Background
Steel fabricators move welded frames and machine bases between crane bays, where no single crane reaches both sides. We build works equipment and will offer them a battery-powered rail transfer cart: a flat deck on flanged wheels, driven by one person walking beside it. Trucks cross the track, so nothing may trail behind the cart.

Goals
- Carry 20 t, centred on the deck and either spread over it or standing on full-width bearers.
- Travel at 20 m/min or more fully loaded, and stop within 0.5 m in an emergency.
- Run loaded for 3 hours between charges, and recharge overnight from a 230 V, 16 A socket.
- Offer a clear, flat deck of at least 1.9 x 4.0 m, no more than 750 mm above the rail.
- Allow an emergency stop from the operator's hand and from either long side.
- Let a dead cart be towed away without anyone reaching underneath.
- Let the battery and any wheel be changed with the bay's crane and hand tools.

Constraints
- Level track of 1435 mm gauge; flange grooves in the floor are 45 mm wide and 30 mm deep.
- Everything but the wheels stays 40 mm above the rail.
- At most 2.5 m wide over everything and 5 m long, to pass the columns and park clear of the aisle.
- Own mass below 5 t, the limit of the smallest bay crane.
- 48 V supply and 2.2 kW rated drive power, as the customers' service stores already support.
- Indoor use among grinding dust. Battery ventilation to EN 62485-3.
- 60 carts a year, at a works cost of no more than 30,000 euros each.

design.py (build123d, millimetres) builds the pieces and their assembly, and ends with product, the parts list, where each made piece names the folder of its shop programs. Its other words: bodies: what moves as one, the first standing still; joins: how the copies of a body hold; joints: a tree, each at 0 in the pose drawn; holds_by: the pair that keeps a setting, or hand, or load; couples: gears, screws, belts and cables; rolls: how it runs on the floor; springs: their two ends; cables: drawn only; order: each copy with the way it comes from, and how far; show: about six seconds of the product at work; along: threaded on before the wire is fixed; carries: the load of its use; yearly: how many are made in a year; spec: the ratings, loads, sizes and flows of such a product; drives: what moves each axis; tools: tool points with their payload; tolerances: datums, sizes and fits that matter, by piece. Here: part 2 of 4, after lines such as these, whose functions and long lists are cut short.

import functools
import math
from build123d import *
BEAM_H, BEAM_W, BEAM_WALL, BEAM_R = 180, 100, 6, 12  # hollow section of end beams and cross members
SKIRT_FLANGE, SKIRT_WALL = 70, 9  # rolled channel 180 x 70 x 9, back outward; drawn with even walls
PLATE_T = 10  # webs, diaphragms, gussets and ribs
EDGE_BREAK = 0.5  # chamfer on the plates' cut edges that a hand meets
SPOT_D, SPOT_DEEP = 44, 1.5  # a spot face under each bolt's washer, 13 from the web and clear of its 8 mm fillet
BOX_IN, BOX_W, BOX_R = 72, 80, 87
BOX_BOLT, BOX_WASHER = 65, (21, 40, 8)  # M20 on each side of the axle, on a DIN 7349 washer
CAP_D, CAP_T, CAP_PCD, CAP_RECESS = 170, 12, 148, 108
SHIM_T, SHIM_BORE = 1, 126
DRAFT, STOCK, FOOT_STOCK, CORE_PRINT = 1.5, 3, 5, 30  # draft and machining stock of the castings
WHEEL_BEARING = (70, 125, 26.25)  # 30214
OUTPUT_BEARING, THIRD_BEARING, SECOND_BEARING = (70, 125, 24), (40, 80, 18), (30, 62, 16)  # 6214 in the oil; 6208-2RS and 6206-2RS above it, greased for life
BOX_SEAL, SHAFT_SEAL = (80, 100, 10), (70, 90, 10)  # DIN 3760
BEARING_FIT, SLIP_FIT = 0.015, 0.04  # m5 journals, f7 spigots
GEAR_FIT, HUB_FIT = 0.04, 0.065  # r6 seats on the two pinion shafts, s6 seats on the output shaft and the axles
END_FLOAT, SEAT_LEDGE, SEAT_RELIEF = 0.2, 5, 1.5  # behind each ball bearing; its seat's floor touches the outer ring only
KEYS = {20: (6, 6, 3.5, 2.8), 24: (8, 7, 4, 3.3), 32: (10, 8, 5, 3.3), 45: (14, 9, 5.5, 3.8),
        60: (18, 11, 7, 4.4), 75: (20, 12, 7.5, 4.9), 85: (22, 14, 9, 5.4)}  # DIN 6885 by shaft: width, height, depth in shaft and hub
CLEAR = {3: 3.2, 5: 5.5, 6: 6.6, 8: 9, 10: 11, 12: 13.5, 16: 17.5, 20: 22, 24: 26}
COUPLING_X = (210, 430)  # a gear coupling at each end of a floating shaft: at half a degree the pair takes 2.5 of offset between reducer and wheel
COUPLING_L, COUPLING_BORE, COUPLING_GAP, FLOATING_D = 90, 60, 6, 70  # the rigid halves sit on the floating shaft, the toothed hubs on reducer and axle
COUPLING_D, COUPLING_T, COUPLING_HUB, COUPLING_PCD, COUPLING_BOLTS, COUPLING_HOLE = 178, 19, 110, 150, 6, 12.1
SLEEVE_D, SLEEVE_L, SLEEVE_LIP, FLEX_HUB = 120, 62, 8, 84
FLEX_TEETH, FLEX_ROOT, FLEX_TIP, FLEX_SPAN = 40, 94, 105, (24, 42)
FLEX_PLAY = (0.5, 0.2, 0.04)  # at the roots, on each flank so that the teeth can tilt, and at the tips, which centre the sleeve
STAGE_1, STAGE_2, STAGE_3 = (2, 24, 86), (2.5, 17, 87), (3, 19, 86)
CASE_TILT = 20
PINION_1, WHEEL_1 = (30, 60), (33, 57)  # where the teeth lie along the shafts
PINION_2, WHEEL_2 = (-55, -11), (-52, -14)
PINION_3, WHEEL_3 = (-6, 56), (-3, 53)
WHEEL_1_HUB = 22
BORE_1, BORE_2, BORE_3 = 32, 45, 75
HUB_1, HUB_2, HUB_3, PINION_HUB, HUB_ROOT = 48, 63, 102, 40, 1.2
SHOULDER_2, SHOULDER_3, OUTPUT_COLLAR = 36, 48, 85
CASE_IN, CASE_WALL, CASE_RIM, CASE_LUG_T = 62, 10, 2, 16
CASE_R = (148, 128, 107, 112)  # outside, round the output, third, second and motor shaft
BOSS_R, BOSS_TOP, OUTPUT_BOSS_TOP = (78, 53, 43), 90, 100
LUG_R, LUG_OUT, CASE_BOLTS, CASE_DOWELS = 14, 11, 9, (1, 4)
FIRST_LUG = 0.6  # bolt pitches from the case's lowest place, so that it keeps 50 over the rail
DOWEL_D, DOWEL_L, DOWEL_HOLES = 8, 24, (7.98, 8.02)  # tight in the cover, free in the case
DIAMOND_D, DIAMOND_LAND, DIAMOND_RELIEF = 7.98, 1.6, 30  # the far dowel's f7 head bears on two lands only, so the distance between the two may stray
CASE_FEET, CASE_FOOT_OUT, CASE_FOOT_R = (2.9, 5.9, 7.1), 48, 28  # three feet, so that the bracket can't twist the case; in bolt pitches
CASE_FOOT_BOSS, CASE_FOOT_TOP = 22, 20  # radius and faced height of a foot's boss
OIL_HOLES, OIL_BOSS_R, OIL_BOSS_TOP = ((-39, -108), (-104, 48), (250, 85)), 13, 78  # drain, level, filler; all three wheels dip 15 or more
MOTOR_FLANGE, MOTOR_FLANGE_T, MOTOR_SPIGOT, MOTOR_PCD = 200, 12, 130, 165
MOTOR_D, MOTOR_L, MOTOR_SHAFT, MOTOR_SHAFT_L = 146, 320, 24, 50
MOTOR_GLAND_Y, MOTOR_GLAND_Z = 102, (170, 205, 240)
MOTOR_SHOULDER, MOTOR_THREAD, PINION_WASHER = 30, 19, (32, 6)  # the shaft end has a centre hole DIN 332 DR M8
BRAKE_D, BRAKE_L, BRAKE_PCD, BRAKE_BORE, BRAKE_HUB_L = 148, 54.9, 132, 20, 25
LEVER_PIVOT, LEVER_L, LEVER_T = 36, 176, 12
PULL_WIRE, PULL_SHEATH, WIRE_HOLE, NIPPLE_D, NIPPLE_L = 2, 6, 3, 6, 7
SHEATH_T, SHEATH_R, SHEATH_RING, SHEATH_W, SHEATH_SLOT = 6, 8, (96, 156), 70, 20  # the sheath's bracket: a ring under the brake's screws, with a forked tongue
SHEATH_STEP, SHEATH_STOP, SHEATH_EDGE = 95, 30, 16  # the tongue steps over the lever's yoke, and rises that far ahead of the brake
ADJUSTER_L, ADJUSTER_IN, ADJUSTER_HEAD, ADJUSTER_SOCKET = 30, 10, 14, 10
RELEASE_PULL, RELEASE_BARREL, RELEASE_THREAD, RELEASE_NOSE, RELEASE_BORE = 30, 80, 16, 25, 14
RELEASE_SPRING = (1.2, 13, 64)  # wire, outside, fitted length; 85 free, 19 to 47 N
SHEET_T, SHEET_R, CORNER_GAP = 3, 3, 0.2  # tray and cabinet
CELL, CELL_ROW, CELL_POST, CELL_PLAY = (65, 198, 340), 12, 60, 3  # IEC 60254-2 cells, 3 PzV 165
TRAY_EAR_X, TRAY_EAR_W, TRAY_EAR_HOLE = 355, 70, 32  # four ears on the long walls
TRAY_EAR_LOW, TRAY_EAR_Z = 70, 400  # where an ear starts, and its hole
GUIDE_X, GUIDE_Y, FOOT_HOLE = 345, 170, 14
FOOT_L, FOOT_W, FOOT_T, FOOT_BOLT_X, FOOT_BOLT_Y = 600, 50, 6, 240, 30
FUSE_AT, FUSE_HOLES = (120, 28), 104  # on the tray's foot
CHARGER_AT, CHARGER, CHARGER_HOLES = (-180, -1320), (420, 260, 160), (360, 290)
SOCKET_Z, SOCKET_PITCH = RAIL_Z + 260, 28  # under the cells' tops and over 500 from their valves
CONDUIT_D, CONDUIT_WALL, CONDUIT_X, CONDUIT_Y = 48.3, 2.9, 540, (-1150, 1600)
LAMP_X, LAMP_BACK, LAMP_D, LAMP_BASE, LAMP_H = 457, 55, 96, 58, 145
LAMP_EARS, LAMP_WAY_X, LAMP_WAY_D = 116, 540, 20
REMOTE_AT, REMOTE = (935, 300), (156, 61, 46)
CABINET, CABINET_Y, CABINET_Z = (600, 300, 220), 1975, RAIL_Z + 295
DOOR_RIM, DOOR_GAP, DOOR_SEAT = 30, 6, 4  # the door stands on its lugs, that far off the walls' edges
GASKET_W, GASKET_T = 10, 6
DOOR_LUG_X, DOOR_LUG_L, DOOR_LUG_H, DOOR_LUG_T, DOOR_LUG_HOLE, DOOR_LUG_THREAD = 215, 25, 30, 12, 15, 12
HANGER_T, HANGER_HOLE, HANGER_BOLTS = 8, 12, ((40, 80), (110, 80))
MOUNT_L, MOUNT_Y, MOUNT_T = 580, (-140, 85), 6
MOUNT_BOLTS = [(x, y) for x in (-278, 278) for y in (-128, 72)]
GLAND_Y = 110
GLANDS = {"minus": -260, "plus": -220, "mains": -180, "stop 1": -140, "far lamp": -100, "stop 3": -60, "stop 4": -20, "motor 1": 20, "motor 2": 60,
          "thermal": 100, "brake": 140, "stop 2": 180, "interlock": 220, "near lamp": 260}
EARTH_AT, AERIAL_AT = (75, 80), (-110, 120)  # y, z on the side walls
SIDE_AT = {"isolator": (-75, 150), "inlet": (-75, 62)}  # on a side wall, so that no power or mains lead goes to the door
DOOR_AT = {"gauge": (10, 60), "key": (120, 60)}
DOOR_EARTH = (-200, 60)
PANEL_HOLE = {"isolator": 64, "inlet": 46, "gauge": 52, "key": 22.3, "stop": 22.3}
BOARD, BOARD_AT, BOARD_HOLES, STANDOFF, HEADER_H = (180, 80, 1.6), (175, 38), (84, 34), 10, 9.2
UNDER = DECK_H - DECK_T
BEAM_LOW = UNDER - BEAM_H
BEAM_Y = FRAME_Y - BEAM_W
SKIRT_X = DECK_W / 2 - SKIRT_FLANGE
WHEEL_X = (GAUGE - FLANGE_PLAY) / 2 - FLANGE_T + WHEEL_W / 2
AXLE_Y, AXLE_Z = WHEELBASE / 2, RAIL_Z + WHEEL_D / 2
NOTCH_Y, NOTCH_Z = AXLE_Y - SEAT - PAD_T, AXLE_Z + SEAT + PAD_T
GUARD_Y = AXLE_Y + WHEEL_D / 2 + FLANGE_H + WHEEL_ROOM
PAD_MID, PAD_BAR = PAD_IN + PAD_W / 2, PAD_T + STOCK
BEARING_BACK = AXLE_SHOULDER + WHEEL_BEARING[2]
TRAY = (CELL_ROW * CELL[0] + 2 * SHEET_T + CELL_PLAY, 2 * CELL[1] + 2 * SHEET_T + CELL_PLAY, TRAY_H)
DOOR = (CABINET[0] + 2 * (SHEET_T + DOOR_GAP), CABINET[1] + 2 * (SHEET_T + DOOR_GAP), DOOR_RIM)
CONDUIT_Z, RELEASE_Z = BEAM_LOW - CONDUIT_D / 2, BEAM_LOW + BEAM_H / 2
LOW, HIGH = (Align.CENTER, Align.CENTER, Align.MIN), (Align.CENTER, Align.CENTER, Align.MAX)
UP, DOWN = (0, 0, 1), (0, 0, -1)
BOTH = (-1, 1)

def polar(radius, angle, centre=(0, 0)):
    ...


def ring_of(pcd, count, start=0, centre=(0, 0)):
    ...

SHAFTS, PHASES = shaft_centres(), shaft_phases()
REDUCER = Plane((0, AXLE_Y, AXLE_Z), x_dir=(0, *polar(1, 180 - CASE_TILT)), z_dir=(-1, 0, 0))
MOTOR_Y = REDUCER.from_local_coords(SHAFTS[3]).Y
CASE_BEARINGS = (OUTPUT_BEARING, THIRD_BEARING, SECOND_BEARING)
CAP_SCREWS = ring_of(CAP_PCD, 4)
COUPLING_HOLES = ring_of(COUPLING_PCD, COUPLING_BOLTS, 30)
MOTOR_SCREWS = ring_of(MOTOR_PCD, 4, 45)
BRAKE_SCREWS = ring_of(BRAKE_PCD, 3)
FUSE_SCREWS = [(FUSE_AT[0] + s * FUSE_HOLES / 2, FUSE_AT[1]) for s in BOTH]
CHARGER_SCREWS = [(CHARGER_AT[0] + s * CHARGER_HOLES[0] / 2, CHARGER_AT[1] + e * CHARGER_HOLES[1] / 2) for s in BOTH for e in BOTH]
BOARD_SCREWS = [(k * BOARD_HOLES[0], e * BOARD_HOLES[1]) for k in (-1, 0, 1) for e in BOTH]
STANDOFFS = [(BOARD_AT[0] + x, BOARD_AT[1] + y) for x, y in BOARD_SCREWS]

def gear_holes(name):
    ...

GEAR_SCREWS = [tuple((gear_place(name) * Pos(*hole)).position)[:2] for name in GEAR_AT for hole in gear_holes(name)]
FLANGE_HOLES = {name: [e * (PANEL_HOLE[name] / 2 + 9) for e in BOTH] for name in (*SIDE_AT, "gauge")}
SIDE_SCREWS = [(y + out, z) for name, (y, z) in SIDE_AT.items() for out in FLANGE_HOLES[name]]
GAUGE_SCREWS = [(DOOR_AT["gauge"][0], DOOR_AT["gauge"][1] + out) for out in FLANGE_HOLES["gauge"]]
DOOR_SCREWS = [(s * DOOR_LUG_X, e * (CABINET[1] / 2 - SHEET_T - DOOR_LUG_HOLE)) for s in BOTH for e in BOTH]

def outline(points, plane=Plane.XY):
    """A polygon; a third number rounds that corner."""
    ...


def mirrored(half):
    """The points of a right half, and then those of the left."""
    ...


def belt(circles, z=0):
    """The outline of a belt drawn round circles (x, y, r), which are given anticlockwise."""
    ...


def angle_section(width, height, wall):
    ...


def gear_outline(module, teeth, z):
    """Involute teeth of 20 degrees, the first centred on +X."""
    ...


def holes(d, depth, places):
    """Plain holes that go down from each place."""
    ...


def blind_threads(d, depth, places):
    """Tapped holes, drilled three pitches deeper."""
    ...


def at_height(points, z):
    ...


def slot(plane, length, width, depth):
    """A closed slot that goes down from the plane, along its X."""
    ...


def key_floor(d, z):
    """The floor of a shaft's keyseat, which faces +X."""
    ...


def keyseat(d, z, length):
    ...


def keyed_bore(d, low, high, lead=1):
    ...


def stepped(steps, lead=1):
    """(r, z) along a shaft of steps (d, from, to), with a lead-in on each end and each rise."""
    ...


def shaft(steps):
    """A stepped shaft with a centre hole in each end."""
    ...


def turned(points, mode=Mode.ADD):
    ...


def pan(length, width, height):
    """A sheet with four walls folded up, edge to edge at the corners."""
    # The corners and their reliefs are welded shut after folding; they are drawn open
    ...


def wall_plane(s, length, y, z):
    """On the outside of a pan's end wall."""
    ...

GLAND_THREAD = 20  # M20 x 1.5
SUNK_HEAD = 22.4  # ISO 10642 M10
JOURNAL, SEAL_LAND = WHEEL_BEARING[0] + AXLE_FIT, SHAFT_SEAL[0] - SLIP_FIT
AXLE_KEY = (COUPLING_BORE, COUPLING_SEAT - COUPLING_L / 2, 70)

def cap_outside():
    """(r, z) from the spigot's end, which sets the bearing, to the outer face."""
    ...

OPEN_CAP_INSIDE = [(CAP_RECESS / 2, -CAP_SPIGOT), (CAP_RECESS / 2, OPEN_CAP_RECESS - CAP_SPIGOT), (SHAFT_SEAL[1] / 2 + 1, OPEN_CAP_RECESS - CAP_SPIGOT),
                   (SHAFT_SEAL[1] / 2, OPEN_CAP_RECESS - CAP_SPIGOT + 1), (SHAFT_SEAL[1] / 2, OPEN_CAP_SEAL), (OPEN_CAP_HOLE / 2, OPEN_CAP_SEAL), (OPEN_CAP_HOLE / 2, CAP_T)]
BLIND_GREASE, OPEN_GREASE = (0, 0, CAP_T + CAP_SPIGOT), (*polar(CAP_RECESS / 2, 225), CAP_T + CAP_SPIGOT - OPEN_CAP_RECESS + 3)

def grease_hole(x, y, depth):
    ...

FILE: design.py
def make_open_cap():
    with BuildPart() as cap:
        turned([*cap_outside(), *reversed(OPEN_CAP_INSIDE)])
        holes(CLEAR[10], CAP_T, at_height(CAP_SCREWS, CAP_T))
        grease_hole(*OPEN_GREASE)
    return cap.part


def make_cap_shim():
    """The pack under the outer, blind cap sets the bearings' end play to 0.1."""
    with BuildPart() as shim:  # a pack of leaves from 0.05 to 0.5 thick, drawn as one
        with BuildSketch():
            Circle(CAP_D / 2)
            Circle(SHIM_BORE / 2, mode=Mode.SUBTRACT)
        extrude(amount=SHIM_T)
        holes(CLEAR[10], SHIM_T, at_height(CAP_SCREWS, SHIM_T))
    return shim.part


def make_coupling_half():
    """The rigid half. The bolts' plain shanks centre the sleeve on it, so the two part sideways."""
    with BuildPart() as half:
        turned([(0, 0), *stepped([(COUPLING_D, 0, COUPLING_T), (COUPLING_HUB, COUPLING_T, COUPLING_L)]), (0, COUPLING_L)])
        keyed_bore(COUPLING_BORE, 0, COUPLING_L)
        holes(COUPLING_HOLE, COUPLING_T, at_height(COUPLING_HOLES, COUPLING_T))
    return half.part


def flex_teeth(root=0, side=0, tip=0):
    """The hub's teeth or, with their play, the sleeve's gaps."""
    step = 360 / FLEX_TEETH  # crowned involute teeth, drawn straight-sided
    flank = [(r, share * step + math.degrees(side / r)) for r, share in ((FLEX_ROOT / 2 + root, 0.33), (FLEX_TIP / 2 + tip, 0.16))]
    return [polar(r, k * step + s * a) for k in range(FLEX_TEETH) for s in BOTH for r, a in flank[::-s]]


def make_coupling_hub():
    with BuildPart() as hub:
        turned([(0, COUPLING_GAP), *stepped([(FLEX_HUB, COUPLING_GAP, COUPLING_GAP + COUPLING_L)]), (0, COUPLING_GAP + COUPLING_L)])
        extrude(outline(flex_teeth(), Plane.XY.offset(FLEX_SPAN[0])), amount=FLEX_SPAN[1] - FLEX_SPAN[0])
        keyed_bore(COUPLING_BORE, COUPLING_GAP, COUPLING_GAP + COUPLING_L)
    return hub.part


def make_coupling_sleeve():
    """It slides and tilts on the hub's teeth, and its lip keeps their grease in."""
    with BuildPart() as sleeve:
        turned([(FLEX_HUB / 2 + 0.2, 0), *stepped([(COUPLING_D, 0, COUPLING_T), (SLEEVE_D, COUPLING_T, SLEEVE_L)]), (FLEX_HUB / 2 + 0.2, SLEEVE_L)])
        extrude(outline(flex_teeth(*FLEX_PLAY)), amount=SLEEVE_L - SLEEVE_LIP, mode=Mode.SUBTRACT)
        holes(COUPLING_HOLE, COUPLING_T, at_height(COUPLING_HOLES, COUPLING_T))
    return sleeve.part


# Reducer; Z is along its shafts, from the split face toward the motor

def case_outline(grow, z=0):
    return belt([(*SHAFTS[k], CASE_R[k] + grow) for k in (0, 2, 3, 1)], z)


def rim_point(k, out):
    """A point that far outside the case's wall, k bolt pitches on from its lowest place."""
    wire = case_outline(0).wire()
    lowest = wire.param_at_point(polar(CASE_R[0], -90 - CASE_TILT))
    along = (lowest + k / CASE_BOLTS) % 1
    point = wire.position_at(along) + wire.tangent_at(along).cross(Vector(UP)) * out
    return point.X, point.Y


def side_view(point):
    """The cart's y and z of a point in the reducer's plane."""
    return tuple(REDUCER.from_local_coords(point))[1:]


CASE_LUGS = [FIRST_LUG, *[k + 0.5 for k in range(1, CASE_BOLTS)]]
CASE_SCREWS = [rim_point(k, LUG_OUT) for k in CASE_LUGS]
DOWELS = [rim_point(k, LUG_OUT) for k in CASE_DOWELS]
FOOT_HOLES = [rim_point(k, CASE_FOOT_OUT) for k in CASE_FEET]
BRACKET_HOLES = [side_view(point) for point in FOOT_HOLES]


def case_rim():
    """The split flange, with its lugs and its feet."""
    lugs = [(k, LUG_OUT, LUG_R) for k in (*CASE_LUGS, *CASE_DOWELS)]
    with BuildSketch(Plane.XY.offset(-STOCK)) as rim:
        add(case_outline(CASE_RIM))
        for k, out, radius in (*lugs, *[(k, CASE_FOOT_OUT, CASE_FOOT_R) for k in CASE_FEET]):
            (x0, y0), (x1, y1) = rim_point(k, 0), rim_point(k, out)
            with Locations(Location((x1, y1), math.degrees(math.atan2(y0 - y1, x0 - x1)))):
                Circle(radius)
                Rectangle(out + CASE_WALL, 2 * radius, align=(Align.MIN, Align.CENTER))
        offset(amount=6)  # out and in again rounds the lugs' roots
        offset(amount=-6)
    return rim.sketch


def case_bosses(motor):
    """Centre, radius and faced height of each boss."""
    return [(SHAFTS[0], BOSS_R[0], OUTPUT_BOSS_TOP), (SHAFTS[1], BOSS_R[1], BOSS_TOP), *[(SHAFTS[3], MOTOR_FLANGE / 2, BOSS_TOP)] * motor,
            (SHAFTS[2], BOSS_R[2], BOSS_TOP), *[(p, OIL_BOSS_R, OIL_BOSS_TOP) for p in OIL_HOLES]]


def case_room(motor):
    """The inside as the core leaves it; the shafts' ways run on into the core's prints."""
    with BuildPart() as room:
        extrude(case_outline(-CASE_WALL, -STOCK), amount=CASE_IN + STOCK, taper=DRAFT)
        fillet(room.edges().group_by(Axis.Z)[-1], 5)
        for centre, (_, outside, width) in zip(SHAFTS, CASE_BEARINGS):
            with Locations((*centre, CASE_IN)):
                Cone(outside / 2 - STOCK, outside / 2 - STOCK - 1, width - STOCK, align=LOW)
        fillet([edge for edge in room.edges().filter_by(GeomType.CIRCLE) if edge.is_closed and edge.center().Z > CASE_IN + 1], 3)
        for centre, bore, top in ((SHAFTS[0], SHAFT_SEAL[1], OUTPUT_BOSS_TOP), *[(SHAFTS[3], MOTOR_SPIGOT, BOSS_TOP)] * motor):
            with Locations((*centre, CASE_IN)):
                Cone(bore / 2 - STOCK, bore / 2 - STOCK - 2, top + CORE_PRINT - CASE_IN, align=LOW)
    return room.part


@functools.cache
def case_casting(motor):
    """A half shell as cast, with stock on its split face, on its bosses and in its bores."""
    floor, slope = CASE_IN + CASE_WALL, math.tan(math.radians(2 * DRAFT))
    with BuildPart() as case:
        extrude(case_outline(0, -STOCK), amount=floor + STOCK, taper=DRAFT)
        fillet(case.edges().group_by(Axis.Z)[-1], 6)
        extrude(case_rim(), amount=CASE_LUG_T + STOCK, taper=DRAFT)
        for (x, y), radius, top in case_bosses(motor):
            foot = radius + (top + STOCK - floor) * slope
            add(Pos(x, y) * revolve(outline([(0, CASE_IN), (foot + 3.5, CASE_IN), (foot + 3.5, floor), (foot, floor, 3), (radius, top + STOCK), (0, top + STOCK)], Plane.XZ),
                                    Axis.Z, mode=Mode.PRIVATE))
        for x, y in FOOT_HOLES:
            top = CASE_FOOT_TOP + STOCK
            foot = CASE_FOOT_BOSS + (top - CASE_LUG_T) * slope
            add(Pos(x, y) * revolve(outline([(0, 0), (foot + 3.5, 0), (foot + 3.5, CASE_LUG_T), (foot, CASE_LUG_T, 3), (CASE_FOOT_BOSS, top), (0, top)], Plane.XZ),
                                    Axis.Z, mode=Mode.PRIVATE))
        add(case_room(motor), mode=Mode.SUBTRACT)
    return case.part


def case_half(motor):
    """What both half shells have machined alike: faces, bearing seats, dowel holes, the feet and the oil ports."""
    with BuildPart() as case:
        add(case_casting(motor))
        split(bisect_by=Plane.XY)
        for centre, radius, top in case_bosses(motor):
            holes(2 * radius + 2, STOCK, [(*centre, top + STOCK)])
        for centre, (_, outside, width) in zip(SHAFTS, CASE_BEARINGS):
            with Locations((*centre, CASE_IN)):
                Cylinder(outside / 2, width + END_FLOAT, align=LOW, mode=Mode.SUBTRACT)
                Cylinder(outside / 2 - SEAT_LEDGE, width + SEAT_RELIEF, align=LOW, mode=Mode.SUBTRACT)
                Cone(outside / 2 + 1, outside / 2, 1, align=LOW, mode=Mode.SUBTRACT)
        holes(SHAFT_SEAL[1], OUTPUT_BOSS_TOP, [(0, 0, OUTPUT_BOSS_TOP)])
        with Locations((0, 0, OUTPUT_BOSS_TOP)):
            Cone(SHAFT_SEAL[1] / 2, SHAFT_SEAL[1] / 2 + 1, 1, align=HIGH, mode=Mode.SUBTRACT)
        holes(DOWEL_HOLES[motor], CASE_LUG_T, at_height(DOWELS, CASE_LUG_T))
        holes(2 * CASE_FOOT_R, STOCK, at_height(FOOT_HOLES, CASE_FOOT_TOP + STOCK))
        holes(CLEAR[16], CASE_FOOT_TOP, at_height(FOOT_HOLES, CASE_FOOT_TOP))
        holes(10, OIL_BOSS_TOP - CASE_IN, at_height(OIL_HOLES, OIL_BOSS_TOP))
    return case.part


def make_reducer_case():
    with BuildPart() as case:
        add(case_half(True))
        holes(MOTOR_SPIGOT, BOSS_TOP - CASE_IN, [(*SHAFTS[3], BOSS_TOP)])
        with Locations((*SHAFTS[3], BOSS_TOP)):
            Cone(MOTOR_SPIGOT / 2, MOTOR_SPIGOT / 2 + 1, 1, align=HIGH, mode=Mode.SUBTRACT)
        blind_threads(10, 16, [(SHAFTS[3][0] + x, SHAFTS[3][1] + y, BOSS_TOP) for x, y in MOTOR_SCREWS])
        holes(8, CASE_LUG_T, at_height(CASE_SCREWS, CASE_LUG_T))
    return case.part


def make_reducer_cover():
    with BuildPart() as cover:
        add(mirror(case_half(False), about=Plane.XY, mode=Mode.PRIVATE))
        holes(CLEAR[8], CASE_LUG_T, at_height(CASE_SCREWS, 0))
    return cover.part


def tip_d(module, teeth):
    return module * (teeth + 2)


OUTPUT_END, OUTPUT_JOURNAL = COUPLING_X[0] - COUPLING_GAP, CASE_IN + OUTPUT_BEARING[2]
OUTPUT_HUB = OUTPUT_END - COUPLING_L
OUTPUT_SHAFT = [(COUPLING_BORE + HUB_FIT, -OUTPUT_END, -OUTPUT_HUB), (SEAL_LAND, -OUTPUT_HUB, -OUTPUT_JOURNAL),
                (OUTPUT_BEARING[0] + BEARING_FIT, -OUTPUT_JOURNAL, -CASE_IN), (OUTPUT_COLLAR, -CASE_IN, WHEEL_3[0]), (BORE_3 + HUB_FIT, WHEEL_3[0], CASE_IN),
                (OUTPUT_BEARING[0] + BEARING_FIT, CASE_IN, OUTPUT_JOURNAL), (SEAL_LAND, OUTPUT_JOURNAL, OUTPUT_HUB), (COUPLING_BORE + HUB_FIT, OUTPUT_HUB, OUTPUT_END)]
THIRD_END, SECOND_END = CASE_IN + THIRD_BEARING[2] - 1, CASE_IN + SECOND_BEARING[2] - 1
THIRD_SHAFT = [(THIRD_BEARING[0] + BEARING_FIT, -THIRD_END, -CASE_IN), (BORE_2 + GEAR_FIT, -CASE_IN, PINION_3[0]),
               (SHOULDER_3, PINION_3[0], CASE_IN), (THIRD_BEARING[0] + BEARING_FIT, CASE_IN, THIRD_END)]
SECOND_SHAFT = [(SECOND_BEARING[0] + BEARING_FIT, -SECOND_END, -CASE_IN), (SHOULDER_2, -CASE_IN, WHEEL_1_HUB),
                (BORE_1 + GEAR_FIT, WHEEL_1_HUB, CASE_IN), (SECOND_BEARING[0] + BEARING_FIT, CASE_IN, SECOND_END)]
OUTPUT_KEYS = [(COUPLING_BORE, s * (OUTPUT_END - COUPLING_L / 2), AXLE_KEY[2]) for s in BOTH]
KEY_3, KEY_2, KEY_1 = (BORE_3, (WHEEL_3[0] + CASE_IN) / 2, 56), (BORE_2, (PINION_3[0] - CASE_IN) / 2, 45), (BORE_1, (WHEEL_1_HUB + CASE_IN) / 2, 32)
MOTOR_KEY, BRAKE_KEY = (MOTOR_SHAFT, -MOTOR_SHAFT_L / 2, 40), (BRAKE_BORE, MOTOR_L + BRAKE_HUB_L / 2, 20)
# Each loose gear: module, teeth, where they lie, the hub's diameter, from and to, and its bore
GEAR_3 = (STAGE_3[0], STAGE_3[2], WHEEL_3, (HUB_3, WHEEL_3[0], CASE_IN), BORE_3)
GEAR_2 = (STAGE_2[0], STAGE_2[2], WHEEL_2, (HUB_2, -CASE_IN, PINION_3[0]), BORE_2)
GEAR_1 = (STAGE_1[0], STAGE_1[2], WHEEL_1, (HUB_1, WHEEL_1_HUB, CASE_IN), BORE_1)
GEAR_0 = (STAGE_1[0], STAGE_1[1], PINION_1, (PINION_HUB, PINION_1[0], BOSS_TOP), MOTOR_SHAFT)


def teeth_between(module, teeth, span):
    extrude(gear_outline(module, teeth, span[0]), amount=span[1] - span[0], dir=UP)


def gear_blank(span, hub, rim):
    """(r, z) from the hub's high end over the rim to its low end."""
    d, low, high = hub
    return [(d / 2, high), (d / 2, span[1], HUB_ROOT), (rim, span[1]), (rim, span[0]), *[(d / 2, span[0], HUB_ROOT)] * (low < span[0]), (d / 2, low)]


def keyed_gear(module, teeth, span, hub, bore):
    with BuildPart() as gear:
        teeth_between(module, teeth, span)
        turned([(0, hub[2]), *gear_blank(span, hub, hub[0] / 2 + HUB_ROOT + 0.1), (0, hub[1])])
        keyed_bore(bore, *hub[1:], lead=0.5)
    return gear.part


def make_output_shaft():
    with BuildPart() as part:
        shaft(OUTPUT_SHAFT)
        for key in (KEY_3, *OUTPUT_KEYS):
            keyseat(*key)
    return part.part


def make_third_shaft():
    with BuildPart() as part:
        shaft(THIRD_SHAFT)
        teeth_between(*STAGE_3[:2], PINION_3)
        keyseat(*KEY_2)
    return part.part


def make_second_shaft():
    with BuildPart() as part:
        shaft(SECOND_SHAFT)
        teeth_between(*STAGE_2[:2], PINION_2)
        keyseat(*KEY_1)
    return part.part


def make_output_gear():
    return keyed_gear(*GEAR_3)


def make_second_gear():
    return keyed_gear(*GEAR_2)


def make_first_gear():
    return keyed_gear(*GEAR_1)


def make_motor_pinion():
    return keyed_gear(*GEAR_0)


def make_pinion_washer():
    """With a screw in the motor's shaft it draws the pinion on, which spares the motor's bearings, and holds it against the shoulder."""
    with BuildPart() as washer:
        peg(PINION_WASHER[0], 0, PINION_WASHER[1])
        holes(CLEAR[8], PINION_WASHER[1], [(0, 0, PINION_WASHER[1])])
    return washer.part


SHEATH_SCREWS = ring_of(BRAKE_PCD, 3, CASE_TILT)
SHEATH_FACE = -BRAKE_L - SHEATH_STOP


def make_sheath_bracket():
    """The release cable's sheath ends on it, so the pull stays within the brake. The lever swings in its fork."""
    step, bend, top = SHEATH_STEP + SHEATH_T, SHEATH_R + SHEATH_T, LEVER_L + SHEATH_EDGE
    with BuildPart() as bracket:
        peg(SHEATH_RING[1], 0, SHEATH_T)
        extrude(outline([(0, 0), (SHEATH_STEP, 0, SHEATH_R), (SHEATH_STEP, SHEATH_FACE - SHEATH_T, bend), (top, SHEATH_FACE - SHEATH_T), (top, SHEATH_FACE),
                         (step, SHEATH_FACE, SHEATH_R), (step, SHEATH_T, bend), (0, SHEATH_T)], Plane.YZ), amount=SHEATH_W / 2, both=True)
        holes(SHEATH_RING[0], SHEATH_T, [(0, 0, SHEATH_T)])
        slot(Plane((0, step, 0), x_dir=UP, z_dir=(0, 1, 0)), 2 * BRAKE_L, SHEATH_SLOT, step)
        holes(CLEAR[6], SHEATH_T, at_height(SHEATH_SCREWS, SHEATH_T))
        holes(CLEAR[8], SHEATH_T, [(0, LEVER_L, SHEATH_FACE)])
    return bracket.part


# Battery tray and control cabinet

def make_battery_tray():
    with BuildPart() as tray:
        pan(*TRAY)
    return tray.part


def make_tray_ear():
    """Its hole lies above the cells' terminals, and a hook has room on both sides of it."""
    with BuildPart() as ear:
        with BuildSketch():
            with Locations((0, TRAY_EAR_LOW)):
                Rectangle(TRAY_EAR_W, TRAY_EAR_Z - TRAY_EAR_LOW, align=(Align.CENTER, Align.MIN))
            with Locations((0, TRAY_EAR_Z)):
                Circle(TRAY_EAR_W / 2)
                Circle(TRAY_EAR_HOLE / 2, mode=Mode.SUBTRACT)
        extrude(amount=PLATE_T)
    return ear.part


def make_tray_foot():
    with BuildPart() as foot:
        extrude(angle_section(FOOT_W, FOOT_W, FOOT_T), amount=FOOT_L / 2, both=True)
        holes(FOOT_HOLE, FOOT_T, [(s * FOOT_BOLT_X, FOOT_BOLT_Y, FOOT_T) for s in BOTH])
        holes(5, FOOT_T, at_height(FUSE_SCREWS, FOOT_T))
    return foot.part


GLAND_HOLE, AERIAL_THREAD = 20.2, 10
# Each hole in the side walls: side, diameter, y and z
SIDE_HOLES = [*[(s, CLEAR[8], *p) for s in BOTH for p in HANGER_BOLTS], (1, CLEAR[AERIAL_THREAD], *AERIAL_AT),
              *[(-1, PANEL_HOLE[name], *p) for name, p in SIDE_AT.items()], *[(-1, CLEAR[5], *p) for p in (*SIDE_SCREWS, EARTH_AT)]]


def make_cabinet():
    with BuildPart() as cabinet:
        pan(*CABINET)
        holes(GLAND_HOLE, SHEET_T, [(x, GLAND_Y, SHEET_T) for x in GLANDS.values()])
        holes(CLEAR[8], SHEET_T, at_height(MOUNT_BOLTS, SHEET_T))
        for s, d, y, z in SIDE_HOLES:
            holes(d, SHEET_T, [wall_plane(s, CABINET[0], y, z)])
    return cabinet.part


DOOR_LUG_MOUTH = Plane((DOOR_LUG_HOLE, DOOR_LUG_H, DOOR_LUG_T / 2), z_dir=(0, 1, 0))


def make_door_lug():
    """The door is screwed down on to it; its step clears the gasket, and its blind thread lets nothing in."""
    step = DOOR_LUG_H - GASKET_T - 2
    with BuildPart() as lug:
        extrude(outline([(0, 0), (DOOR_LUG_L, DOOR_LUG_H / 3), (DOOR_LUG_L, DOOR_LUG_H), (6, DOOR_LUG_H), (6, step), (0, step)]), amount=DOOR_LUG_T)
        blind_threads(6, DOOR_LUG_THREAD, [DOOR_LUG_MOUTH])
    return lug.part


def make_mounting_plate():
    """The gear is fitted on it at the bench. It lies flat on the back wall, which takes the controller's heat."""
    with BuildPart() as plate:
        extrude(outline(mirrored([(MOUNT_L / 2, y, 5) for y in MOUNT_Y])), amount=MOUNT_T)
        for d, points in ((CLEAR[8], MOUNT_BOLTS), (5, GEAR_SCREWS), (3, STANDOFFS)):
            holes(d, MOUNT_T, at_height(points, MOUNT_T))
    return plate.part


KEY_NOTCH = (3.2, 12.95)  # keeps the key switch from turning


def make_cabinet_door():
    """Its face is at the bottom, so X is turned round."""
    with BuildPart() as door:
        pan(*DOOR)
        for name, (x, y) in DOOR_AT.items():
            holes(PANEL_HOLE[name], SHEET_T, [(-x, y, SHEET_T)])
        with Locations((-DOOR_AT["key"][0], DOOR_AT["key"][1], 0)):
            Box(*KEY_NOTCH, SHEET_T, align=(Align.CENTER, Align.MIN, Align.MIN), mode=Mode.SUBTRACT)
        holes(CLEAR[5], SHEET_T, [(-x, y, SHEET_T) for x, y in (*GAUGE_SCREWS, DOOR_EARTH)])
        holes(CLEAR[6], SHEET_T, at_height(DOOR_SCREWS, SHEET_T))
        chamfer(door.edges().group_by(Axis.Z)[-1], EDGE_BREAK)
    return door.part


def make_relay_board():
    with BuildPart() as board:
        Box(*BOARD, align=LOW)
        holes(CLEAR[3], BOARD[2], at_height(BOARD_SCREWS, BOARD[2]))
    return board.part


# Bought parts

HEXAGON = {5: (8, 3.5, 4.7), 8: (13, 5.3, 6.8), 10: (16, 6.4, 8.4), 12: (18, 7.5, 10.8), 16: (24, 10, 14.8), 20: (30, 12.5, 18)}  # across flats, head, nut
SOCKET_HEAD = {3: (5.5, 2.5), 5: (8.5, 4), 6: (10, 5), 8: (13, 6), 10: (16, 8), 12: (18, 10)}  # head, key
LOCK_NUT_H = {5: 6.2, 8: 9.2, 12: 14.4, 16: 19.6}


def hexagon(flats, low, high, mode=Mode.ADD, turn=0):
    with BuildSketch(Plane.XY.offset(low)) as sketch:
        RegularPolygon(flats / 2, 6, major_radius=False, rotation=turn)
    extrude(sketch.sketch, amount=high - low, mode=mode)


def peg(d, low, high, places=((0, 0),), mode=Mode.ADD):
    with Locations(*at_height(places, low)):
        Cylinder(d / 2, high - low, align=LOW, mode=mode)


def block(length, width, low, high, centre=(0, 0), radius=2):
    with BuildSketch(Plane.XY.offset(low)) as sketch:
        with Locations(centre):
            RectangleRounded(length, width, radius)
    extrude(sketch.sketch, amount=high - low)


def shank(d, length):
    turned([(0, 0), (d / 2, 0), (d / 2, 0.1 * d - length), (0.4 * d, -length), (0, -length)])


def make_hex_bolt(d, length):
    with BuildPart() as bolt:
        hexagon(HEXAGON[d][0], 0, HEXAGON[d][1])
        shank(d, length)
    return bolt.part


FLANGE_HEAD = {8: (13, 8.1, 18, 1.2), 10: (15, 9.2, 22.3, 1.5)}  # DIN 6921: across flats, height, flange and its edge


def make_flange_bolt(d, length):
    flats, high, flange, edge = FLANGE_HEAD[d]
    with BuildPart() as bolt:
        hexagon(flats, 0, high)
        turned([(0, 0), (flange / 2, 0), (flange / 2, edge), (0.45 * flats, 2.2 * edge), (0, 2.2 * edge)])
        shank(d, length)
    return bolt.part


def make_nut(d):
    with BuildPart() as nut:
        hexagon(HEXAGON[d][0], 0, HEXAGON[d][2])
        peg(d, 0, HEXAGON[d][2], mode=Mode.SUBTRACT)
    return nut.part


def make_lock_nut(d):
    flats, _, high = HEXAGON[d]
    with BuildPart() as nut:
        add(make_nut(d))
        turned([(d / 2, high), (0.47 * flats, high), (0.4 * flats, LOCK_NUT_H[d]), (d / 2, LOCK_NUT_H[d])])
    return nut.part


def make_washer(bore, outside, thick):
    with BuildPart() as washer:
        peg(outside, 0, thick)
        holes(bore, thick, [(0, 0, thick)])
    return washer.part


def make_cap_screw(d, length):
    with BuildPart() as screw:
        peg(SOCKET_HEAD[d][0], 0, d)
        hexagon(SOCKET_HEAD[d][1], 0.45 * d, d, Mode.SUBTRACT)
        shank(d, length)
    return screw.part


def make_set_screw(d, length):
    with BuildPart() as screw:
        shank(d, length)
        hexagon(d / 2, -0.4 * d, 0, Mode.SUBTRACT)
    return screw.part


def make_cover_screw():
    with BuildPart() as screw:
        Cone(5, SUNK_HEAD / 2, SUNK_HEAD / 2 - 5, align=HIGH)
        shank(10, 20)
        hexagon(6, -4.4, 0, Mode.SUBTRACT)
    return screw.part


def make_key(d, _, length):
    with BuildPart() as key:
        with BuildSketch():
            SlotOverall(length, KEYS[d][0])
        extrude(amount=KEYS[d][1])
        chamfer(key.edges().group_by(Axis.Z)[0] + key.edges().group_by(Axis.Z)[-1], 0.04 * KEYS[d][0])
    return key.part


def make_dowel():
    with BuildPart() as pin:
        turned([(0, 0), *stepped([(DOWEL_D, 0, DOWEL_L)], 0.6), (0, DOWEL_L)])
    return pin.part


def make_diamond_dowel():
    """Its head is relieved along X, the way to the round dowel."""
    land = math.sqrt(DIAMOND_D ** 2 - DIAMOND_LAND ** 2) / 2
    ridge = DIAMOND_LAND / 2 + land * math.tan(math.radians(DIAMOND_RELIEF))
    with BuildPart() as pin:
        turned([(0, 0), *stepped([(DOWEL_D, 0, DOWEL_L / 2), (DIAMOND_D, DOWEL_L / 2, DOWEL_L)], 0.6), (0, DOWEL_L)])
        with BuildSketch(Plane.XY.offset(DOWEL_L / 2)):
            Polygon((ridge, 0), (DIAMOND_LAND / 2, land), (DOWEL_D, land), (DOWEL_D, -land), (DIAMOND_LAND / 2, -land), align=None)
            mirror(about=Plane.YZ)
        extrude(amount=DOWEL_L / 2, mode=Mode.SUBTRACT)
    return pin.part


TAPER_APEX, TAPER_RACE, TAPER_LEAN, TAPER_REACH = -179.9, 16, 14.15, 199.5  # 30214: where the cones meet, their angles, and the way to a roller's middle


def make_taper_outer_ring():
    slope, wide, outside = math.tan(math.radians(TAPER_RACE)), 21, WHEEL_BEARING[1] / 2
    with BuildPart() as ring:
        turned([(0.04 - TAPER_APEX * slope, 0), (outside, 0, 1.5), (outside, wide), (0.04 + (wide - TAPER_APEX) * slope, wide)])
    return ring.part


def make_taper_inner_ring():
    """With its twenty rollers and their cage."""
    bore, back, low, high, long = WHEEL_BEARING[0] / 2, WHEEL_BEARING[2], 5.4, 21.7, 16.3
    taper = math.tan(math.radians(TAPER_RACE - TAPER_LEAN))
    small, large = [(z - TAPER_APEX) * math.tan(math.radians(2 * TAPER_LEAN - TAPER_RACE)) + 0.05 for z in (low, high)]
    with BuildPart() as ring:
        turned([(47.3, 3.7), (48.8, 3.7), (53.8, 23.4), (52.3, 23.4)])
        with Locations(*[Rot(0, 0, 18 * k) * Pos(0, 0, TAPER_APEX) * Rot(0, TAPER_LEAN, 0) * Pos(0, 0, TAPER_REACH) for k in range(20)]):
            Cone((TAPER_REACH - long / 2) * taper, (TAPER_REACH + long / 2) * taper, long)
        turned([(bore, back - 24), (small + 1.5, back - 24), (small + 1.5, low), (small, low), (large, high), (large + 4.5, high), (large + 4.5, back), (bore, back, 2)])
    return ring.part

def make_ball_outer_ring(bore, outside, width, sealed=False):
    ball, pitch = 0.3 * (outside - bore), (outside + bore) / 4
    with BuildPart() as ring:
        turned([(pitch + 0.3 * ball, 0), (outside / 2, 0, 1), (outside / 2, width, 1), (pitch + 0.3 * ball, width)])
        with Locations((0, 0, width / 2)):
            Torus(pitch, ball / 2 + 0.03, mode=Mode.SUBTRACT)
        for low in (0.5, width - 2) * sealed:
            lip, rim = pitch - 0.3 * ball + 0.1, pitch + 0.4 * ball
            turned([(lip, low), (rim, low), (rim, low + 1.5), (lip, low + 1.5)])
    return ring.part


def make_ball_inner_ring(bore, outside, width):
    """With its balls."""
    ball, pitch = 0.3 * (outside - bore), (outside + bore) / 4
    with BuildPart() as ring:
        turned([(bore / 2, 0, 1), (pitch - 0.3 * ball, 0), (pitch - 0.3 * ball, width), (bore / 2, width, 1)])
        with Locations((0, 0, width / 2)):
            with PolarLocations(pitch, 9, 20):
                Sphere(ball / 2)
    return ring.part


def make_shaft_seal(d, outside, width):
    """Its back is at the bottom; the lip and its spring face up."""
    case = [(0.93, 0), (1, 0.1), (1, 0.9), (0.93, 1), (0.76, 1), (0.72, 0.95), (0.72, 0.28)]
    lip = [(0.3, 0.28), (0.25, 0.42), (0.3, 0.56), (0.41, 0.62), (0.41, 0.72), (0.36, 0.88), (0.3, 0.95), (0.23, 0.95), (0, 0.72), (0.205, 0.28), (0.22, 0)]
    with BuildPart() as seal:
        turned([*[(d / 2 + a * (outside - d) / 2, b * width) for a, b in case], *[(d / 2 + a * width, b * width) for a, b in lip]])
    return seal.part


def make_grease_nipple():
    with BuildPart() as nipple:
        shank(10, 5.5)
        hexagon(11, 0, 3, turn=30)
        turned([(0, 3), (3, 3), (2.45, 4.4), (2.45, 5.8), (3.25, 6.8), (3.25, 7.9), (1.6, 10.5), (0, 10.5)])
        peg(2.5, -5.5, 3, mode=Mode.SUBTRACT)
    return nipple.part


def make_oil_plug():
    with BuildPart() as plug:
        shank(10, 8)
        peg(14, 0, 3)
        hexagon(5, -2, 3, Mode.SUBTRACT)
    return plug.part


def make_breather():
    with BuildPart() as breather:
        shank(10, 8)
        hexagon(14, 0, 6)
        turned([(0, 6), (5, 6), (5, 9), (8, 9), (8, 18, 2), (0, 18)])
        peg(4, -8, 9, mode=Mode.SUBTRACT)
        with Locations(Location((0, 0, 7.5), (90, 0, 0))):
            Cylinder(1, 10, mode=Mode.SUBTRACT)
    return breather.part


def make_motor_stator():
    """Frame, end shields, four poles and the terminal box; the flange face is at the bottom."""
    r, spigot, neck = MOTOR_D / 2, (MOTOR_SPIGOT - SLIP_FIT) / 2, MOTOR_SHOULDER / 2 + 0.05
    with BuildPart() as motor:
        turned([(24, -3.5), (spigot - 0.5, -3.5), (spigot, -3), (spigot, 0), (MOTOR_FLANGE / 2, 0), (MOTOR_FLANGE / 2, MOTOR_FLANGE_T), (r, MOTOR_FLANGE_T),
                (r, MOTOR_L), (12.55, MOTOR_L), (12.55, MOTOR_L - 20), (r - 11, MOTOR_L - 20), (r - 11, 30), (neck, 30), (neck, 2), (24, 2)])
        with Locations(*[Rot(0, 0, 90 * k) * Pos(54, 0, 140) for k in range(4)]):
            Box(18, 40, 160)
        with Locations(*[Rot(0, 0, 90 * k + a) * Pos(r + 6, 0, 170) for k in (0, 2, 3) for a in (-28, -14, 0, 14, 28)]):
            Box(16, 4, 250)
        with Locations((0, 96, MOTOR_GLAND_Z[1])):
            Box(84, 62, 110)
        with Locations(*[Location((-52, MOTOR_GLAND_Y, z), (0, 90, 0)) for z in MOTOR_GLAND_Z]):
            Cylinder(11, 20)
        holes(CLEAR[10], MOTOR_FLANGE_T, at_height(MOTOR_SCREWS, MOTOR_FLANGE_T))
        holes(6, 14, at_height(BRAKE_SCREWS, MOTOR_L))
    return motor.part


def make_motor_rotor():
    """Shaft, armature and commutator."""
    steps = [(MOTOR_SHAFT + BEARING_FIT, -MOTOR_SHAFT_L, 0), (MOTOR_SHOULDER, 0, 30.1), (36, 30.1, 60), (88, 60, 220), (32, 220, 240), (56, 240, 285),
             (32, 285, MOTOR_L - 20.1), (25, MOTOR_L - 20.1, MOTOR_L), (BRAKE_BORE - SLIP_FIT, MOTOR_L, MOTOR_L + BRAKE_HUB_L + 2)]
    with BuildPart() as rotor:
        turned([(0, steps[0][1]), *stepped(steps, 0.5), (0, steps[-1][2])])
        keyseat(*MOTOR_KEY)
        keyseat(*BRAKE_KEY)
        peg(8, -MOTOR_SHAFT_L, MOTOR_THREAD - MOTOR_SHAFT_L, mode=Mode.SUBTRACT)
    return rotor.part


def make_brake_body():
    """The coil body with its springs, on three sleeves."""
    with BuildPart() as body:
        turned([(21.5, 18.3), (BRAKE_D / 2, 18.3), (BRAKE_D / 2, BRAKE_L - 1.5), (BRAKE_D / 2 - 1.5, BRAKE_L), (47.5, BRAKE_L), (47.5, BRAKE_L - 0.8), (21.5, BRAKE_L - 0.8)])
        peg(11, 0, 19, BRAKE_SCREWS)
        holes(6.4, BRAKE_L, at_height(BRAKE_SCREWS, BRAKE_L))
        holes(8.1, 10, [Plane((*polar(BRAKE_D / 2, a), LEVER_PIVOT), z_dir=(*polar(1, a), 0)) for a in (-CASE_TILT, 180 - CASE_TILT)])
    return body.part


def make_brake_lever():
    """A yoke round the brake's body, on two pins along X. The pull wire drops into the slit in its end."""
    r = BRAKE_D / 2 + 4
    with BuildPart() as lever:
        with BuildSketch():
            Circle(r + 5)
            Circle(r, mode=Mode.SUBTRACT)
            with Locations((0, -8)):
                Rectangle(2 * BRAKE_D, BRAKE_D, align=(Align.CENTER, Align.MAX), mode=Mode.SUBTRACT)
            with Locations((0, r + 2)):
                Rectangle(LEVER_T, LEVER_L + 6 - r, align=(Align.CENTER, Align.MIN))
            with Locations((0, LEVER_L - WIRE_HOLE / 2)):
                Rectangle(WIRE_HOLE, LEVER_T, align=(Align.CENTER, Align.MIN), mode=Mode.SUBTRACT)
        extrude(amount=LEVER_T / 2, both=True)
        holes(NIPPLE_D + 0.2, NIPPLE_L, [(0, LEVER_L, LEVER_T / 2)])
        with Locations(*[Location((s * (r - 4), 0, 0), (0, 90, 0)) for s in BOTH]):
            Cylinder(4, 16)
    return lever.part


SPRING_SEAT = -2 - RELEASE_SPRING[2]
ROD_END = SPRING_SEAT - 6


def make_release_housing():
    """Its barrel holds the return spring, and the sheath ends in its tail."""
    with BuildPart() as housing:
        peg(18, -RELEASE_BARREL, RELEASE_NOSE)
        peg(GLAND_THREAD, -RELEASE_THREAD, 0)
        hexagon(24, 0, 6)
        peg(8.1, ROD_END, RELEASE_NOSE, mode=Mode.SUBTRACT)
        peg(RELEASE_BORE, ROD_END - 1, SPRING_SEAT + RELEASE_SPRING[2], mode=Mode.SUBTRACT)
        peg(WIRE_HOLE, -RELEASE_BARREL, ROD_END, mode=Mode.SUBTRACT)
        peg(PULL_SHEATH + 0.2, -RELEASE_BARREL, ROD_END - 3, mode=Mode.SUBTRACT)
    return housing.part


def make_release_handle():
    """The spring bears on its collar, and its shoulder ends the stroke."""
    shoulder = SPRING_SEAT + RELEASE_SPRING[2] - RELEASE_PULL
    with BuildPart() as handle:
        peg(RELEASE_BORE - 0.2, ROD_END, SPRING_SEAT)
        peg(10, SPRING_SEAT, shoulder)
        peg(8, shoulder, RELEASE_NOSE)
        peg(14, RELEASE_NOSE, SKIRT_FLANGE - 8)
        block(80, 16, SKIRT_FLANGE - 16, SKIRT_FLANGE, radius=7)
    return handle.part


def make_release_spring():
    wire, outside, length = RELEASE_SPRING
    return make_washer(outside - 2 * wire, outside, length)


def make_cable_adjuster():
    """A hollow screw whose head takes the sheath."""
    with BuildPart() as screw:
        shank(8, ADJUSTER_L)
        hexagon(10, 0, ADJUSTER_HEAD)
        peg(WIRE_HOLE, -ADJUSTER_L, ADJUSTER_HEAD, mode=Mode.SUBTRACT)
        holes(PULL_SHEATH + 0.2, ADJUSTER_SOCKET, [(0, 0, ADJUSTER_HEAD)])
    return screw.part


def make_brake_plate():
    with BuildPart() as plate:
        turned([(21.5, 10), (BRAKE_D / 2 - 0.5, 10), (BRAKE_D / 2 - 0.5, 18), (21.5, 18)])
        holes(11.4, 8, at_height(BRAKE_SCREWS, 18))
    return plate.part


def make_brake_rotor():
    """The friction disc on its hub."""
    with BuildPart() as rotor:
        turned([(0, 0), (59.5, 0), (59.5, 10), (21, 10), (21, BRAKE_HUB_L), (0, BRAKE_HUB_L)])
        keyed_bore(BRAKE_BORE, 0, BRAKE_HUB_L, lead=0.5)
    return rotor.part


def make_cell():
    with BuildPart() as cell:
        Box(*CELL, align=LOW)
        chamfer(cell.edges().filter_by(Axis.Z) + cell.edges().group_by(Axis.Z)[0], 3)
        peg(26, CELL[2], CELL[2] + 18, [(0, e * CELL_POST) for e in BOTH])
        peg(24, CELL[2], CELL[2] + 10)
    return cell.part


def make_charger():
    with BuildPart() as charger:
        block(CHARGER[0], CHARGER_HOLES[1] + 26, 0, 3, radius=6)
        block(*CHARGER[:2], 0, CHARGER[2] - 25, radius=8)
        with Locations((0, 0, CHARGER[2] - 25)):
            with GridLocations(0, 24, 1, 10):
                Box(CHARGER[0] - 20, 4, 25, align=LOW)
        with Locations(*[Location((CHARGER[0] / 2 + 8, y, 90), (0, 90, 0)) for y in (-90, -30, 30, 90)]):
            Cylinder(10, 16)
        holes(CLEAR[8], 3, [(x - CHARGER_AT[0], y - CHARGER_AT[1], 3) for x, y in CHARGER_SCREWS])
    return charger.part


def make_battery_socket():
    with BuildPart() as socket:
        block(80, 55, 0, 25)
        with Locations((-30, 0, 12.5)):
            Box(20, 47, 17, mode=Mode.SUBTRACT)
        holes(CLEAR[5], 25, [(0, e * SOCKET_PITCH / 2, 25) for e in BOTH])
    return socket.part


def make_battery_plug():
    with BuildPart() as plug:
        block(60, 55, 0.5, 25, (-70, 0))
        with Locations((-30.5, 0, 12.5)):
            Box(19, 47, 17)
    return plug.part


def make_lamp_base():
    """It hangs from its two ears, and holds the sounder."""
    with BuildPart() as base:
        with BuildSketch():
            SlotOverall(LAMP_EARS + 16, 20)
        extrude(amount=3)
        turned([(0, 0), (LAMP_D / 2 - 3, 0), (LAMP_D / 2 - 3, LAMP_BASE - 14), (LAMP_D / 2, LAMP_BASE - 10), (LAMP_D / 2, LAMP_BASE),
                (LAMP_D / 2 - 3, LAMP_BASE), (LAMP_D / 2 - 3, LAMP_BASE + 6), (18, LAMP_BASE + 6), (18, LAMP_BASE + 55, 8), (0, LAMP_BASE + 55)])
        holes(CLEAR[5], 3, [(s * LAMP_EARS / 2, 0, 3) for s in BOTH])
    return base.part


def make_lamp_lens():
    r = LAMP_D / 2
    with BuildPart() as lens:
        turned([(r, LAMP_BASE), (r - 3, LAMP_H, 24), (0, LAMP_H), (0, LAMP_H - 3), (r - 6, LAMP_H - 3, 21), (r - 3, LAMP_BASE + 6), (r - 3, LAMP_BASE)])
    return lens.part


def make_remote():
    """Of its six buttons the cart uses forward, reverse, fast and start; the large one is the stop."""
    with BuildPart() as remote:
        block(*REMOTE[:2], 0, REMOTE[2] - 4, radius=12)
        fillet(remote.edges().group_by(Axis.Z)[-1], 6)
        peg(15, REMOTE[2] - 4, REMOTE[2] - 1, [(x, e * 13) for x in (-52, -26, 0) for e in BOTH])
        peg(26, REMOTE[2] - 4, REMOTE[2] + 4, [(44, 0)])
    return remote.part


def footed(screws, foot, body, studs=(), stud_top=0):
    """A body on a foot, with its terminal studs."""
    with BuildPart() as unit:
        block(*foot, 0, 3)
        block(*body[:2], 0, body[2], radius=4)
        if studs:
            peg(16, body[2], body[2] + 6, studs)
            peg(8, body[2], stud_top, studs)
        holes(CLEAR[5], 3, at_height(screws, 3))
    return unit.part


STUDS = {"controller": ([(x, 40) for x in (-60, -20, 20, 60)], 70), "contactor": ([(-15, 0), (15, 0)], 82), "fuse": ([(-30, 0), (30, 0)], 42)}
BODIES = {"controller": (160, 120, 55), "contactor": (50, 56, 68), "fuse": (84, 36, 28), "control fuse": (40, 24, 26), "converter": (90, 56, 32), "receiver": (80, 60, 45),
          "safety relay": (94, 45, 75)}


def make_controller():
    return footed(gear_holes("controller"), (200, 120), BODIES["controller"], *STUDS["controller"])


def make_contactor():
    return footed(gear_holes("contactor"), (80, 40), BODIES["contactor"], *STUDS["contactor"])


def make_battery_fuse():
    return footed([(s * FUSE_HOLES / 2, 0) for s in BOTH], (120, 36), BODIES["fuse"], *STUDS["fuse"])


def make_control_fuse():
    return footed(gear_holes("control fuse"), (70, 24), BODIES["control fuse"])


def make_converter():
    return footed(gear_holes("converter"), (120, 56), BODIES["converter"])


def make_receiver():
    return footed(gear_holes("receiver"), (110, 60), BODIES["receiver"])


def make_safety_relay():
    return footed(gear_holes("safety relay"), (124, 45), BODIES["safety relay"])


PANEL_DEEP = {"isolator": 76, "inlet": 50, "gauge": 45, "key": 45, "stop": 60}


def panel_unit(name, behind):
    """A flange on the panel, and a body that goes through it."""
    d = PANEL_HOLE[name]
    block(d + 12, d + 32, 0, 3, radius=6)
    peg(d - 0.5, -behind, 0)
    holes(CLEAR[5], 3, [(0, out, 3) for out in FLANGE_HOLES[name]])


def make_isolator():
    with BuildPart() as switch:
        panel_unit("isolator", PANEL_DEEP["isolator"] - 14)
        peg(8, -PANEL_DEEP["isolator"], 0, [(s * 20, 0) for s in BOTH])
        peg(50, 3, 14)
        block(56, 14, 14, 36, radius=5)
    return switch.part


def make_mains_inlet():
    with BuildPart() as inlet:
        panel_unit("inlet", PANEL_DEEP["inlet"])
        turned([(22, 3), (24, 3), (24, 32), (22, 32)])
        peg(5, 3, 28, ring_of(20, 3, 270))
    return inlet.part


def make_battery_gauge():
    with BuildPart() as gauge:
        panel_unit("gauge", PANEL_DEEP["gauge"])
        turned([(22, 3), (27, 3), (26, 8), (22, 8)])
    return gauge.part


def make_stop_body():
    with BuildPart() as body:
        turned([(0, -13), (11, -13), (11, 0), (14.75, 0), (14.75, 11, 1.2), (9.15, 11), (9.15, 5), (0, 5)])
    return body.part


def make_stop_head():
    with BuildPart() as head:
        turned([(0, 10), (9, 10), (9, 20), (20, 20, 1.5), (20, 39, 9.5), (0, 39)])
    return head.part


def make_key_switch_head():
    with BuildPart() as head:
        turned([(0, -2), (8, -2), (8, -16), (11, -16), (11, 0), (15, 0), (15, 7.5), (13.5, 9), (9.65, 9), (9.65, 2), (0, 2)])
        with Locations((0, 11.5, -0.8)):
            Box(3, 2.4, 1.6)
    return head.part


def make_key_switch_lock():
    with BuildPart() as lock:
        peg(19, 2, 10.5)
        extrude(outline(mirrored([(4, 10), (4, 22), (12, 22, 5), (12, 42, 7)]), Plane.YZ), amount=1, both=True)
    return lock.part


NUT_SEAT = 2  # the ring nuts are drawn behind a panel this thick


def make_ring_nut(outside, high):
    with BuildPart() as nut:
        peg(outside, -NUT_SEAT - high, -NUT_SEAT)
        holes(22, high, [(0, 0, -NUT_SEAT)])
        holes(2.6, high, at_height(ring_of(29, 12), -NUT_SEAT))
    return nut.part


def make_key_switch_contacts():
    """The carrier latches on the end of the switch's barrel."""
    with BuildPart() as contacts:
        block(29.5, 29.5, -19, -16)
        with Locations((0, 0, -19)):
            Box(9.7, 38, PANEL_DEEP["key"] - 19, align=HIGH)
    return contacts.part


def make_stop_contacts():
    """Both contacts in a sealed housing, which latches on the end of the button's barrel."""
    with BuildPart() as contacts:
        block(40, 34, 12 - PANEL_DEEP["stop"], -13, radius=5)
        peg(16, -PANEL_DEEP["stop"], -13)
    return contacts.part


def make_door_gasket():
    """Drawn at its free thickness; the walls' edges sink into it by a third."""
    length, width = (size + 2 * (DOOR_GAP - SHEET_R) for size in CABINET[:2])
    with BuildPart() as gasket:
        Box(length, width, GASKET_T, align=HIGH)
        Box(length - 2 * GASKET_W, width - 2 * GASKET_W, GASKET_T, align=HIGH, mode=Mode.SUBTRACT)
    return gasket.part


def make_gland():
    with BuildPart() as gland:
        peg(20, -9, 0)
        hexagon(24, 0, 6)
        turned([(0, 6), (10, 6), (10, 8), (12, 8), (12, 26, 5), (0, 26)])
        holes(12, 35, [(0, 0, 26)])
    return gland.part


def make_gland_nut():
    with BuildPart() as nut:
        hexagon(24, 0, 3)
        holes(20, 3, [(0, 0, 3)])
    return nut.part


def make_aerial():
    with BuildPart() as aerial:
        shank(AERIAL_THREAD, 14)
        hexagon(14, 0, 5)
        turned([(0, 5), (6, 5), (4, 110, 3), (0, 110)])
    return aerial.part


LUG_T, LUG_REACH = 0.8, 22


def make_earth_lug():
    with BuildPart() as lug:
        with BuildSketch():
            Circle(5)
            Rectangle(LUG_REACH / 2, 4.5, align=(Align.MIN, Align.CENTER))
            Circle(2.65, mode=Mode.SUBTRACT)
        extrude(amount=LUG_T)
        with Locations(Location((LUG_REACH, 0, 2.5), (0, 90, 0))):
            Cylinder(2.5, LUG_REACH - 9, align=HIGH)
    return lug.part


def make_standoff():
    with BuildPart() as standoff:
        hexagon(5.5, 0, STANDOFF)
        shank(3, 5)
        holes(3, 7, [(0, 0, STANDOFF)])
    return standoff.part


def make_conduit_bush():
    """Its rib is squeezed in the pipe's raw bore."""
    r = CONDUIT_D / 2 - CONDUIT_WALL
    with BuildPart() as bush:
        turned([(r - 1.5, -12), (r - 0.3, -12), (r + 0.4, -7), (r, -6), (r, 0), (r + 2.5, 0), (r + 2.5, 4, 1.5), (r - 1.5, 4, 1.5)])
    return bush.part


CLIP_REACH, CLIP_AXIS, CLIP_LEGS = 12, 4.7, 2.4


def make_cable_clip():
    with BuildPart() as clip:
        with BuildSketch(Plane.XZ):
            with Locations((CLIP_REACH, CLIP_AXIS)):
                Circle(CLIP_AXIS)
            with Locations((-6, 0)):
                Rectangle(CLIP_REACH + 6, CLIP_LEGS, align=Align.MIN)
            with Locations((CLIP_REACH, CLIP_AXIS)):
                Circle(3.5, mode=Mode.SUBTRACT)
        extrude(amount=6, both=True)
        holes(5.3, CLIP_LEGS, [(0, 0, CLIP_LEGS)])
    return clip.part


# Where the copies sit

def at(origin, x_dir=(1, 0, 0), z_dir=UP):
    return Plane(origin, x_dir=x_dir, z_dir=z_dir).location


def on(places, *spots):
    """Each spot, on each of the places."""
    return [place * (Pos(*spot) if isinstance(spot, tuple) else spot) for place in places for spot in spots]


def over(points, z):
    """Places whose Z looks down."""
    return [Pos(x, y, z) * FLIP for x, y in points]


def seated(places, *keys):
    return on(places, *[key_floor(*key[:2]).location for key in keys])


ALONG, FLIP, ENDS = (0, 1, 0), Rot(180, 0, 0), [Location(), Rot(0, 0, 180)]
CORNERS = [(s, e) for e in BOTH for s in BOTH]  # side and end of each wheel: the idle ones first
PAIRS = [(s, e, k) for s, e in CORNERS for k in (-s, s)]  # the inner and the outer side of each wheel
STATIONS = [at((s * WHEEL_X, e * AXLE_Y, AXLE_Z), REDUCER.x_dir, (s, 0, 0)) for s, e in CORNERS]
BOXES = [at((s * WHEEL_X + k * BOX_IN, e * AXLE_Y, AXLE_Z), UP if k == e else (0, -e, 0), (k, 0, 0)) for s, e, k in PAIRS]
TAPERS = on(BOXES, Pos(0, 0, BEARING_BACK - BOX_IN) * FLIP)
OPEN_BOXES = [box for box, (s, e, k) in zip(BOXES, PAIRS) if e > 0 and k != s]
TOP_PADS = [at((s * WHEEL_X + k * PAD_MID, e * AXLE_Y, NOTCH_Z), (0, -e, 0), DOWN) for s, e, k in PAIRS]
BACK_PADS = [at((s * WHEEL_X + k * PAD_MID, e * NOTCH_Y, AXLE_Z), UP, (0, e, 0)) for s, e, k in PAIRS]
BOLT_SEATS = on([*TOP_PADS, *BACK_PADS], *over([(s * BOX_BOLT, 0) for s in BOTH], SPOT_DEEP))
END_BEAMS = on(ENDS, (0, -BEAM_Y - BEAM_W / 2, BEAM_LOW + BEAM_H / 2))
COVERS = on(ENDS, (0, 0, UNDER))
GUARDS = on(ENDS, *[at((s * WHEEL_X, -GUARD_Y, 0), z_dir=(0, -1, 0)) for s in BOTH])
CONDUITS = [at((s * CONDUIT_X, CONDUIT_Y[0], CONDUIT_Z), z_dir=ALONG) for s in BOTH]
FLEX_HALVES = [at((s * x, AXLE_Y, AXLE_Z), REDUCER.x_dir, (k * s, 0, 0)) for k, x in zip(BOTH, COUPLING_X) for s in BOTH]  # the reducer's two first
RIGID_HALVES = on(FLEX_HALVES, FLIP)
FLOATING = [at((s * sum(COUPLING_X) / 2, AXLE_Y, AXLE_Z), REDUCER.x_dir, (s, 0, 0)) for s in BOTH]
CASE = REDUCER.location
HALVES = [CASE * FLIP, CASE]
SPINDLES = [CASE * Location((*centre, 0), phase) for centre, phase in zip(SHAFTS, PHASES)]
MOTOR, ROTOR = CASE * Pos(*SHAFTS[3], BOSS_TOP), SPINDLES[3] * Pos(0, 0, BOSS_TOP)
BRAKE = MOTOR * Pos(0, 0, MOTOR_L)
LEVER = BRAKE * Location((0, 0, LEVER_PIVOT), -CASE_TILT)
SHEATH = BRAKE * Location((0, 0, BRAKE_L), -CASE_TILT)
ADJUSTER = SHEATH * Pos(0, LEVER_L, SHEATH_FACE + ADJUSTER_IN - ADJUSTER_L) * FLIP
RELEASE = at((SKIRT_X, MOTOR_Y, RELEASE_Z), ALONG, (1, 0, 0))
